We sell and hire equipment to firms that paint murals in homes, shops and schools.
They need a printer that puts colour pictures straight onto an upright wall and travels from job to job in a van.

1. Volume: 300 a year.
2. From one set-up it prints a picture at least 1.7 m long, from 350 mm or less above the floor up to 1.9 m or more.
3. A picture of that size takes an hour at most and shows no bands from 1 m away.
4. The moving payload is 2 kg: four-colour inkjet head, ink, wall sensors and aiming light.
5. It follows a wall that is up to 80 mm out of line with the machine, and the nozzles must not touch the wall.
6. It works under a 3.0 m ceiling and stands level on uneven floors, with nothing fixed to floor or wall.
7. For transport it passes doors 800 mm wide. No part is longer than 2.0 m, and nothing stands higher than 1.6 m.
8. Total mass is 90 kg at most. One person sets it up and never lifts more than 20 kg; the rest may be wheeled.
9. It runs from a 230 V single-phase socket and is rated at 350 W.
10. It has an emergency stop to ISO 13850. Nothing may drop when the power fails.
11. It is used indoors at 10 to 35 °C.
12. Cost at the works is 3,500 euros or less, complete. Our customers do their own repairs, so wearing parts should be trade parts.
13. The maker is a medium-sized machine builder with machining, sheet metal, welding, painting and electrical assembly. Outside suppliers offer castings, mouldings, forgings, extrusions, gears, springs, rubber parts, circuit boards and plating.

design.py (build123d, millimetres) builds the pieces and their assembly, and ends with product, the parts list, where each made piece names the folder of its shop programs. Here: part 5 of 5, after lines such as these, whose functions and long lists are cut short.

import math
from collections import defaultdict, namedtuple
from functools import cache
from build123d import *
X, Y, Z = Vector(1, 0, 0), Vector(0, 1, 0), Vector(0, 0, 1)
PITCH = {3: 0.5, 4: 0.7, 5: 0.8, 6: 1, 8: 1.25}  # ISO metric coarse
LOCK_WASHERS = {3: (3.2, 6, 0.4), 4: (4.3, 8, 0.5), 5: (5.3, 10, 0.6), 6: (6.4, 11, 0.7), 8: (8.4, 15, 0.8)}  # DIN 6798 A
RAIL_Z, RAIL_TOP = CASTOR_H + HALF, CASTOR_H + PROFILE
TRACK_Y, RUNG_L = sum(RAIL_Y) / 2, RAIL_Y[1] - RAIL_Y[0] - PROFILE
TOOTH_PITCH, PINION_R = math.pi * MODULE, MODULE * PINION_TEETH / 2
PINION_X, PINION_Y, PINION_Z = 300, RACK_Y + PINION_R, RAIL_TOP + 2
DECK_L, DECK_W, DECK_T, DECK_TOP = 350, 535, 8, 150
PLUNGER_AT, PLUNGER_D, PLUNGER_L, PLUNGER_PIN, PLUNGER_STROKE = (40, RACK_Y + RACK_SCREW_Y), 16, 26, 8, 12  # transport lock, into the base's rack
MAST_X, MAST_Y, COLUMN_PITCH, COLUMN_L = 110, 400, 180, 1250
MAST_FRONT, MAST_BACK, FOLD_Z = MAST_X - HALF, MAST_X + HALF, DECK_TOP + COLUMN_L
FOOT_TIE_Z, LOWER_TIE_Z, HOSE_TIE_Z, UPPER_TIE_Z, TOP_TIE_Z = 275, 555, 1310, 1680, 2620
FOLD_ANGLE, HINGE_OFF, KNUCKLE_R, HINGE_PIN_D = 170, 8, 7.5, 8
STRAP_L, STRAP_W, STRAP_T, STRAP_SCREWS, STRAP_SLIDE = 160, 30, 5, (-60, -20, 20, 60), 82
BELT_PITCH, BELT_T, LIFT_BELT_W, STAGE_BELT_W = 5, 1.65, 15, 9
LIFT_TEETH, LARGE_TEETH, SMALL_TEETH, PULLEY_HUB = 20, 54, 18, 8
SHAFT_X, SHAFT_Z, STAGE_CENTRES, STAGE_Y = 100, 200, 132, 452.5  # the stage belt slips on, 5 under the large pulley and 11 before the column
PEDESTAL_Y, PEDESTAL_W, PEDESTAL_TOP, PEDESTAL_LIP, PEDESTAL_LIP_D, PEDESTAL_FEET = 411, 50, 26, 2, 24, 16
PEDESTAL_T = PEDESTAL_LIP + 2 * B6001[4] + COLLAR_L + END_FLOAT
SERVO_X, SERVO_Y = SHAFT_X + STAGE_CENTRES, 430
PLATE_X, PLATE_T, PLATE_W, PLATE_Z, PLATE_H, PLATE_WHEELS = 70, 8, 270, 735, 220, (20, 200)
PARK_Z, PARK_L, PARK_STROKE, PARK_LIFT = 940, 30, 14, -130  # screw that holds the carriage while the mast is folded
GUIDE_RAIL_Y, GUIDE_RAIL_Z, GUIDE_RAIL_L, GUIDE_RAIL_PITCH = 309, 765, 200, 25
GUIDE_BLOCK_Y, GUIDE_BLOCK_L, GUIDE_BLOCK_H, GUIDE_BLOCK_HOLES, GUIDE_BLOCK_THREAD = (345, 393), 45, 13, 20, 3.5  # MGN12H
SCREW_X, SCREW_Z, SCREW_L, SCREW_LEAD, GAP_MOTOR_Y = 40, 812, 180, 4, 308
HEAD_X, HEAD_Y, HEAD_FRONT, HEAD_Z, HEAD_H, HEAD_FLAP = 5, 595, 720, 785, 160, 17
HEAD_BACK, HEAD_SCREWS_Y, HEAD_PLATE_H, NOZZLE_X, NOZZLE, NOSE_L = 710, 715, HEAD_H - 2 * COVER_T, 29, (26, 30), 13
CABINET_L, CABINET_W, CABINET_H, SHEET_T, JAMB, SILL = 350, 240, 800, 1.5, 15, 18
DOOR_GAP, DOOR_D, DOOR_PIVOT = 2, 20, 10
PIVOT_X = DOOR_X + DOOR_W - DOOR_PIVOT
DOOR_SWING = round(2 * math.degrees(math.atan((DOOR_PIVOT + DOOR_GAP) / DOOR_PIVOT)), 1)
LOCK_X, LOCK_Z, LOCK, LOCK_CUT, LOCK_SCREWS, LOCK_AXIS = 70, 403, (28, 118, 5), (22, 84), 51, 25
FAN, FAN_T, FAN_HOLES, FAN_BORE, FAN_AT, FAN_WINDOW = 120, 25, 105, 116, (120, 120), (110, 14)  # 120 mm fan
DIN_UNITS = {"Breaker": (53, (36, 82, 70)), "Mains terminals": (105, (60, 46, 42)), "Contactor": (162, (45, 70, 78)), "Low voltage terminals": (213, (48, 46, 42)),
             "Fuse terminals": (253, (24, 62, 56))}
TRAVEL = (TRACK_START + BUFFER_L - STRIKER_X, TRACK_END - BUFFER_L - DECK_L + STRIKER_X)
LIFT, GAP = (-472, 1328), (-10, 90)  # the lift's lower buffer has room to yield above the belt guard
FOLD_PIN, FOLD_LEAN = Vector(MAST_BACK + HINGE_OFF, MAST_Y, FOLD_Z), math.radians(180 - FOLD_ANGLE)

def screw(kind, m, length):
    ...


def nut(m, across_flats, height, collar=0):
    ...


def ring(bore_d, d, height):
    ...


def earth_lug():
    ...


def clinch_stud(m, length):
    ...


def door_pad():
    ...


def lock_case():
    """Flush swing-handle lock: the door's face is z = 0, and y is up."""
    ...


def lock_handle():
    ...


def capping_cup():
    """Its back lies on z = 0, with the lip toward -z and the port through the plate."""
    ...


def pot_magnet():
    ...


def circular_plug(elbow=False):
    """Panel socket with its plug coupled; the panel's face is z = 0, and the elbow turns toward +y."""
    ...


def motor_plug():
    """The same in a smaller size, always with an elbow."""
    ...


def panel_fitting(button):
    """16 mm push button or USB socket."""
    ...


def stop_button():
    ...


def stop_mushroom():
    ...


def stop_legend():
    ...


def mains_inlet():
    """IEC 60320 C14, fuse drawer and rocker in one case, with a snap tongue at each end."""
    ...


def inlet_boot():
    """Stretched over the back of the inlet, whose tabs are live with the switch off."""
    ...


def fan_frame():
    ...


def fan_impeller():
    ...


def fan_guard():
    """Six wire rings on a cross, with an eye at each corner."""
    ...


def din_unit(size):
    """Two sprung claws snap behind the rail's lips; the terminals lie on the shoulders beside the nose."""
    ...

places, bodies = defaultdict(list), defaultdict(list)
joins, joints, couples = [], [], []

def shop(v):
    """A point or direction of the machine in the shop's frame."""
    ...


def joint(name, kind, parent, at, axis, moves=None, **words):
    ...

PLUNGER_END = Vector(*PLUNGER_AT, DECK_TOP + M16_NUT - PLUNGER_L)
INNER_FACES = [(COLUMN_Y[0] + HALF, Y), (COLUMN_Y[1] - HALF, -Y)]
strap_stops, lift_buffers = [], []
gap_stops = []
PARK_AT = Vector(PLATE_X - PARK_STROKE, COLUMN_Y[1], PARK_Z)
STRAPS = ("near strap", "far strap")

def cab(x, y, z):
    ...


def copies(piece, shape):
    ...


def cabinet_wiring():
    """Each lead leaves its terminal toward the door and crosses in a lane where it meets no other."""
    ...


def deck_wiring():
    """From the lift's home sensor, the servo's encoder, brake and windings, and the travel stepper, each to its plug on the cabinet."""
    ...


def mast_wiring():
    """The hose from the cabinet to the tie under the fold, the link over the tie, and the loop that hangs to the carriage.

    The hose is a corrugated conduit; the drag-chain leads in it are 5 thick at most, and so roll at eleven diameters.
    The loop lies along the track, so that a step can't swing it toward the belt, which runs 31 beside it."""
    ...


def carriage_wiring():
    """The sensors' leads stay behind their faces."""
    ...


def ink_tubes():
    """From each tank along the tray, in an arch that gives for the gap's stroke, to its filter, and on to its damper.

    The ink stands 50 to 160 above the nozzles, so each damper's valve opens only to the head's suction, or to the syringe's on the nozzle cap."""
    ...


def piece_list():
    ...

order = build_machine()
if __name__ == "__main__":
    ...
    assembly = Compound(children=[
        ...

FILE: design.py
        *copies("Fuse terminals", din_unit(DIN_UNITS["Fuse terminals"][1])),  # Fuse terminals
        *copies("Fan", fan_frame()),  # Fan
        *copies("Fan impeller", fan_impeller()),  # Fan impeller
        *copies("Fan guard", fan_guard()),  # Fan guard
        *copies("Nut M4", nut(4, 7, 3.2)),  # Nut M4
        *copies("USB socket", panel_fitting(button=False)),  # USB socket
        *copies("Nut M16x1", nut(16, 24, 8)),  # Nut M16x1
        *copies("Panel button", panel_fitting(button=True)),  # Panel button
        *copies("Stop legend", stop_legend()),  # Stop legend
        *copies("Stop button", stop_button()),  # Stop button
        *copies("Stop mushroom", stop_mushroom()),  # Stop mushroom
        *copies("Nut M22x1.5", nut(22, 27, 6)),  # Nut M22x1.5
        *copies("Mains inlet", mains_inlet()),  # Mains inlet
        *copies("Inlet boot", inlet_boot()),  # Inlet boot
        *copies("Capping cup", capping_cup()),  # Capping cup
        *copies("Pot magnet", pot_magnet()),  # Pot magnet
        *copies("Nut M3", nut(3, 5.5, 2.4)),  # Nut M3
        *copies("Lock washer M3", ring(*LOCK_WASHERS[3])),  # Lock washer M3
        *copies("Lock washer M4", ring(*LOCK_WASHERS[4])),  # Lock washer M4
        *copies("Lock washer M5", ring(*LOCK_WASHERS[5])),  # Lock washer M5
        *copies("Lock washer M6", ring(*LOCK_WASHERS[6])),  # Lock washer M6
        *copies("Lock washer M8", ring(*LOCK_WASHERS[8])),  # Lock washer M8
        *copies("Earth lug", earth_lug()),  # Earth lug
        *copies("Motor plug", motor_plug()),  # Motor plug
        *copies("Elbow plug", circular_plug(elbow=True)),  # Elbow plug
        *copies("Door pad", door_pad()),  # Door pad
        *copies("Nylon washer", ring(5.3, 10, 1)),  # Nylon washer
        *copies("Lock case", lock_case()),  # Lock case
        *copies("Lock handle", lock_handle()),  # Lock handle
        *copies("Clinch stud", clinch_stud(4, 8)),  # Clinch stud
        *copies("Button screw M3x8", screw("Button", 3, 8)),  # Button screw M3x8
        *copies("Button screw M3x10", screw("Button", 3, 10)),  # Button screw M3x10
        *copies("Button screw M3x12", screw("Button", 3, 12)),  # Button screw M3x12
        *copies("Button screw M4x6", screw("Button", 4, 6)),  # Button screw M4x6
        *copies("Button screw M4x8", screw("Button", 4, 8)),  # Button screw M4x8
        *copies("Button screw M4x10", screw("Button", 4, 10)),  # Button screw M4x10
        *copies("Button screw M4x12", screw("Button", 4, 12)),  # Button screw M4x12
        *copies("Button screw M4x35", screw("Button", 4, 35)),  # Button screw M4x35
        *copies("Button screw M5x10", screw("Button", 5, 10)),  # Button screw M5x10
        *copies("Button screw M5x12", screw("Button", 5, 12)),  # Button screw M5x12
        *copies("Button screw M6x12", screw("Button", 6, 12)),  # Button screw M6x12
        *copies("Button screw M6x14", screw("Button", 6, 14)),  # Button screw M6x14
        *copies("Button screw M6x16", screw("Button", 6, 16)),  # Button screw M6x16
        *copies("Button screw M6x20", screw("Button", 6, 20)),  # Button screw M6x20
        *copies("Button screw M6x25", screw("Button", 6, 25)),  # Button screw M6x25
        *copies("Button screw M8x20", screw("Button", 8, 20)),  # Button screw M8x20
        *copies("Cap screw M3x6", screw("Cap", 3, 6)),  # Cap screw M3x6
        *copies("Cap screw M3x10", screw("Cap", 3, 10)),  # Cap screw M3x10
        *copies("Cap screw M3x16", screw("Cap", 3, 16)),  # Cap screw M3x16
        *copies("Cap screw M4x12", screw("Cap", 4, 12)),  # Cap screw M4x12
        *copies("Cap screw M4x30", screw("Cap", 4, 30)),  # Cap screw M4x30
        *copies("Cap screw M4x35", screw("Cap", 4, 35)),  # Cap screw M4x35
        *copies("Cap screw M4x40", screw("Cap", 4, 40)),  # Cap screw M4x40
        *copies("Cap screw M5x8", screw("Cap", 5, 8)),  # Cap screw M5x8
        *copies("Cap screw M5x10", screw("Cap", 5, 10)),  # Cap screw M5x10
        *copies("Cap screw M5x14", screw("Cap", 5, 14)),  # Cap screw M5x14
        *copies("Cap screw M5x20", screw("Cap", 5, 20)),  # Cap screw M5x20
        *copies("Cap screw M5x25", screw("Cap", 5, 25)),  # Cap screw M5x25
        *copies("Cap screw M5x30", screw("Cap", 5, 30)),  # Cap screw M5x30
        *copies("Cap screw M5x45", screw("Cap", 5, 45)),  # Cap screw M5x45
        *copies("Cap screw M5x50", screw("Cap", 5, 50)),  # Cap screw M5x50
        *copies("Cap screw M5x55", screw("Cap", 5, 55)),  # Cap screw M5x55
        *copies("Cap screw M6x14", screw("Cap", 6, 14)),  # Cap screw M6x14
        *copies("Cap screw M6x16", screw("Cap", 6, 16)),  # Cap screw M6x16
        *copies("Cap screw M6x18", screw("Cap", 6, 18)),  # Cap screw M6x18
        *copies("Cap screw M6x20", screw("Cap", 6, 20)),  # Cap screw M6x20
        *copies("Cap screw M8x30", screw("Cap", 8, 30)),  # Cap screw M8x30
        *copies("Cap screw M8x45", screw("Cap", 8, 45)),  # Cap screw M8x45
        *copies("Cap screw M8x100", screw("Cap", 8, 100)),  # Cap screw M8x100
        *copies("Set screw M4x6", screw("Set", 4, 6)),  # Set screw M4x6
        *copies("Set screw M6x10", screw("Set", 6, 10)),  # Set screw M6x10
        *copies("Sunk screw M5x10", screw("Sunk", 5, 10)),  # Sunk screw M5x10
        *copies("Sunk screw M6x12", screw("Sunk", 6, 12)),  # Sunk screw M6x12
        *copies("Sunk screw M6x20", screw("Sunk", 6, 20)),  # Sunk screw M6x20
    ])

    lift_ratio = 360 / (LIFT_TEETH * BELT_PITCH)  # degrees of the jackshaft for a millimetre
    wheel_joints = joints[:]
    joints.clear()
    joint("travel", "slide", "track", (DECK_L / 2, TRACK_Y, RAIL_Z), X, "trolley", range=list(TRAVEL))
    joint("lift", "slide", "trolley", (MAST_X, MAST_Y, PLATE_Z + PLATE_H / 2), Z, "carriage", range=list(LIFT))
    joint("gap", "slide", "carriage", (PLATE_X - 5, sum(GUIDE_BLOCK_Y) / 2, GUIDE_RAIL_Z), Y, "head", range=list(GAP))
    # Before the track is parted, the trolley is run against the base's buffer and the pin is let down into the rack.
    joint("transport lock", "slide", "trolley", PLUNGER_END + Z * PLUNGER_L / 2, -Z, range=[0, PLUNGER_STROKE], after={"travel": TRAVEL[0]}, holds_by=["Plunger pin-1", "Plunger-1"])
    # Folding slackens the belt, so the carriage is first set down on its parking screw. The upper half is lowered by hand onto its catch.
    turns = 360 / PITCH[6]
    joint("parking screw", "screw", "carriage", PARK_AT, X, pitch=PITCH[6], range=[turns * (PARK_STROKE - PARK_L - 1), turns * PARK_STROKE], comes_out=True, holds_by=["Parking screw-1", "Carriage plate-1"])
    ready = {"lift": PARK_LIFT, "parking screw": turns * PARK_STROKE, **{strap: STRAP_SLIDE for strap in STRAPS}}
    joint("fold", "hinge", "trolley", FOLD_PIN, Y, "upper mast", range=[0, FOLD_ANGLE], after=ready, holds_by=["Fold strap-1", "Lower column-1"])
    for k, (strap, (y, _)) in enumerate(zip(STRAPS, INNER_FACES)):
        joint(strap, "slide", "upper mast", (MAST_X, y, FOLD_Z + STRAP_L / 4), Z, range=[0, STRAP_SLIDE], holds_by=[f"Fold strap-{k + 1}", f"Upper column-{k + 1}"])
    joint("door", "hinge", "trolley", cab(PIVOT_X, DOOR_PIVOT, CABINET_H / 2), Z, range=[0, DOOR_SWING], after={"lock": 90}, holds_by=["Lock cam-1", "Keeper-2"])
    joint("lock", "hinge", "door", cab(LOCK_X, 0, LOCK_Z + LOCK_AXIS), -Y, range=[0, 90], holds_by=["Lock handle-1", "Lock case-1"])
    joint("pinion", "hinge", "trolley", (PINION_X, PINION_Y, PINION_Z), Z)
    joint("jackshaft", "hinge", "trolley", (SHAFT_X, PEDESTAL_Y + PEDESTAL_T / 2, SHAFT_Z), Y)
    joint("servo shaft", "hinge", "trolley", (SERVO_X, SERVO_Y, SHAFT_Z), Y)
    joint("idler", "hinge", "upper mast", (SHAFT_X, MAST_Y, TOP_TIE_Z), Y)
    joint("lead screw", "hinge", "carriage", (SCREW_X, GAP_MOTOR_Y, SCREW_Z), Y)
    joint("fan", "hinge", "trolley", cab(CABINET_L - SHEET_T - 10, *FAN_AT), X)

    product = {
        "name": "Vertical wall printer",
        "yearly": 300,
        "pieces": piece_list(),
        "bodies": dict(bodies),
        # Screws without a lock nut, lock washer or patch go in with medium threadlocker, but for those of the straps and the track's joint.
        "joins": joins,
        "joints": joints + wheel_joints,

        "stops": [*({"joint": "travel", "at": at, "between": [f"Striker-{k + 1}", f"Buffer-{k + 3}"]} for k, at in enumerate(TRAVEL)),
                  *({"joint": "lift", "at": at, "between": [piece, stop]} for at, piece, stop in zip(LIFT, ("Housing-1", "Carriage plate-1"), lift_buffers)),
                  *({"joint": "gap", "at": at, "between": [f"Guide block-{k + 1}", gap_stops[k]]} for k, at in enumerate(GAP)),
                  *({"joint": strap, "at": at, "between": [f"Slot bar-{k + 1}", strap_stops[2 * end + k]]} for k, strap in enumerate(STRAPS) for end, at in enumerate((0, STRAP_SLIDE))),
                  {"joint": "fold", "at": 0, "between": ["Upper column-1", "Lower column-1"]}, {"joint": "fold", "at": FOLD_ANGLE, "between": ["Catch disc-1", "Mast catch-1"]},
                  *({"joint": "transport lock", "at": at, "between": ["Plunger pin-1", "Plunger-1"]} for at in (0, PLUNGER_STROKE)),
                  {"joint": "door", "at": 0, "between": ["Door-1", "Door pad-1"]}, {"joint": "door", "at": DOOR_SWING, "between": ["Door-1", "Cabinet shell-1"]}],
        # The pinion runs on both lengths of rack, of which the first is named; the lift belt is clamped in the anchor and the tension block
        "couples": [{"follows": "pinion", "drive": "travel", "ratio": -math.degrees(1 / PINION_R), "between": ["Pinion-1", "Base rack-1"]},
                    {"follows": "jackshaft", "drive": "lift", "ratio": lift_ratio, "between": ["Lift pulley-1", "Anchor block-1"], "belt": "Lift belt-1"},
                    {"follows": "idler", "drive": "jackshaft", "between": ["Idler-1", "Lift pulley-1"], "belt": "Lift belt-1"},
                    {"follows": "servo shaft", "drive": "jackshaft", "between": ["Small pulley-1", "Large pulley-1"], "belt": "Stage belt-1"},
                    {"follows": "lead screw", "drive": "gap", "ratio": -360 / SCREW_LEAD, "between": ["Lead screw-1", "Lead nut-1"], "unit": True}, *couples],
        # Travel: 1.0 N m running x 5 x 0.9 on 15 mm. Lift: 0.64 (1.9) N m x 3 x 0.95 on 15.9 mm. Gap: 0.25 N m running on a lead of 4 at 0.3.
        "drives": [{"joint": "travel", "by": ["Travel motor-1", "Travel motor shaft-1"], "rated": 300, "peak": 360, "speed": 200},
                   {"joint": "lift", "by": ["Lift servo-1", "Lift servo shaft-1"], "rated": 114, "peak": 340, "speed": 600, "brake": True},
                   {"joint": "gap", "by": ["Gap motor-1", "Lead screw-1"], "rated": 115, "peak": 180, "speed": 30},
                   {"joint": "fan", "by": ["Fan-1", "Fan impeller-1"], "rated": 0.008, "peak": 0.012, "speed": 12000}],
        "tools": [{"on": "Print head-1", "at": shop((NOZZLE_X, HEAD_BACK + NOSE_L, HEAD_Z)), "payload_kg": 2}],
        # Mains 110 to 240 V, 4 A: inlet with main switch and fuse > breaker > filter > mains terminals > three supplies (three-core leads).
        #   Live and neutral of the 48 V and 42 V supplies go from the terminals through the contactor and back. Each low-voltage lead holds its return.
        #   Earth: inlet > stud in the wall > terminals and door; the floor bolts bond the deck on masked seats.
        # 48 V 12.5 A: supply > fuse terminals > servo driver (T10 A) and stepper driver (T4 A). The servo's 18 A peak is in its windings:
        #   340 N at 600 mm/s and their losses take 7 A from the supply, and the stepper's 3 A take 1.5 A.
        #   Lift servo: encoder, brake and power leads to the servo driver, by motor plugs 2, 3 and 4. Travel stepper: to its driver by plug 5.
        # 24 V 4.5 A: supply > low voltage terminals > computer, main board, fan and the stop circuit; through the contactor > hose > gap board (1 A),
        #   and > the servo driver's brake output (0.4 A). The driver's resistor takes the 30 W that the sinking carriage gives back.
        #   Stop circuit: the mushroom's first NC contact, the reset button and the contactor's own contact feed its coil. It cuts all three motors
        #   and the print head, and the brake closes. The second NC contact goes to the main board, which ends steps and jetting and drops both drivers' enable;
        #   that alone closes the brake too. The board enables them again only after it has seen the contactor's mirror contact, and on a new start by the user.
        #   The second button starts the computer; the USB socket and the main board are on its ports. Step, direction and enable: main board > both drivers.
        #   Encoder output and alarm: servo driver > main board, which fires the drops on the encoder's count, less an offset for each way of the lift.
        #   Limit sensors: two of the travel, whose keyed plugs pass the floor's grommet, and one of the lift by motor plug 1, to the main board.
        # 42 V 1.2 A: supply > main board > hose > pale loop > head board > two ribbons > print head. The laser hangs on the head board's 5 V.
        # Gap board: gap motor, its home sensor, and both distance sensors by the other pale leads.
        "cables": [*cabinet_wiring(), *deck_wiring(), *mast_wiring(), *carriage_wiring(), *ink_tubes()],
        "order": order,
        # It works toward -x, so that the sensors have mapped the wall 49 ahead of the nozzles. Eight passes make a strip of 24,
        # and each step takes three periods of the mast's sway (2.5 Hz with the carriage at the top), which leaves under 0.1 at the head.
        "show": [{"move": {"travel": 400, "gap": 60}, "seconds": 2}, {"move": {"lift": 1200}, "seconds": 2}, {"move": {"travel": 397}, "seconds": 1.2}, {"move": {"lift": -100}, "seconds": 2.2}],
        "spec": {"grams": 77000,
                 "size": [None, None, FOLD_Z + COLUMN_L], "volts": 230, "watts": 350},
    }
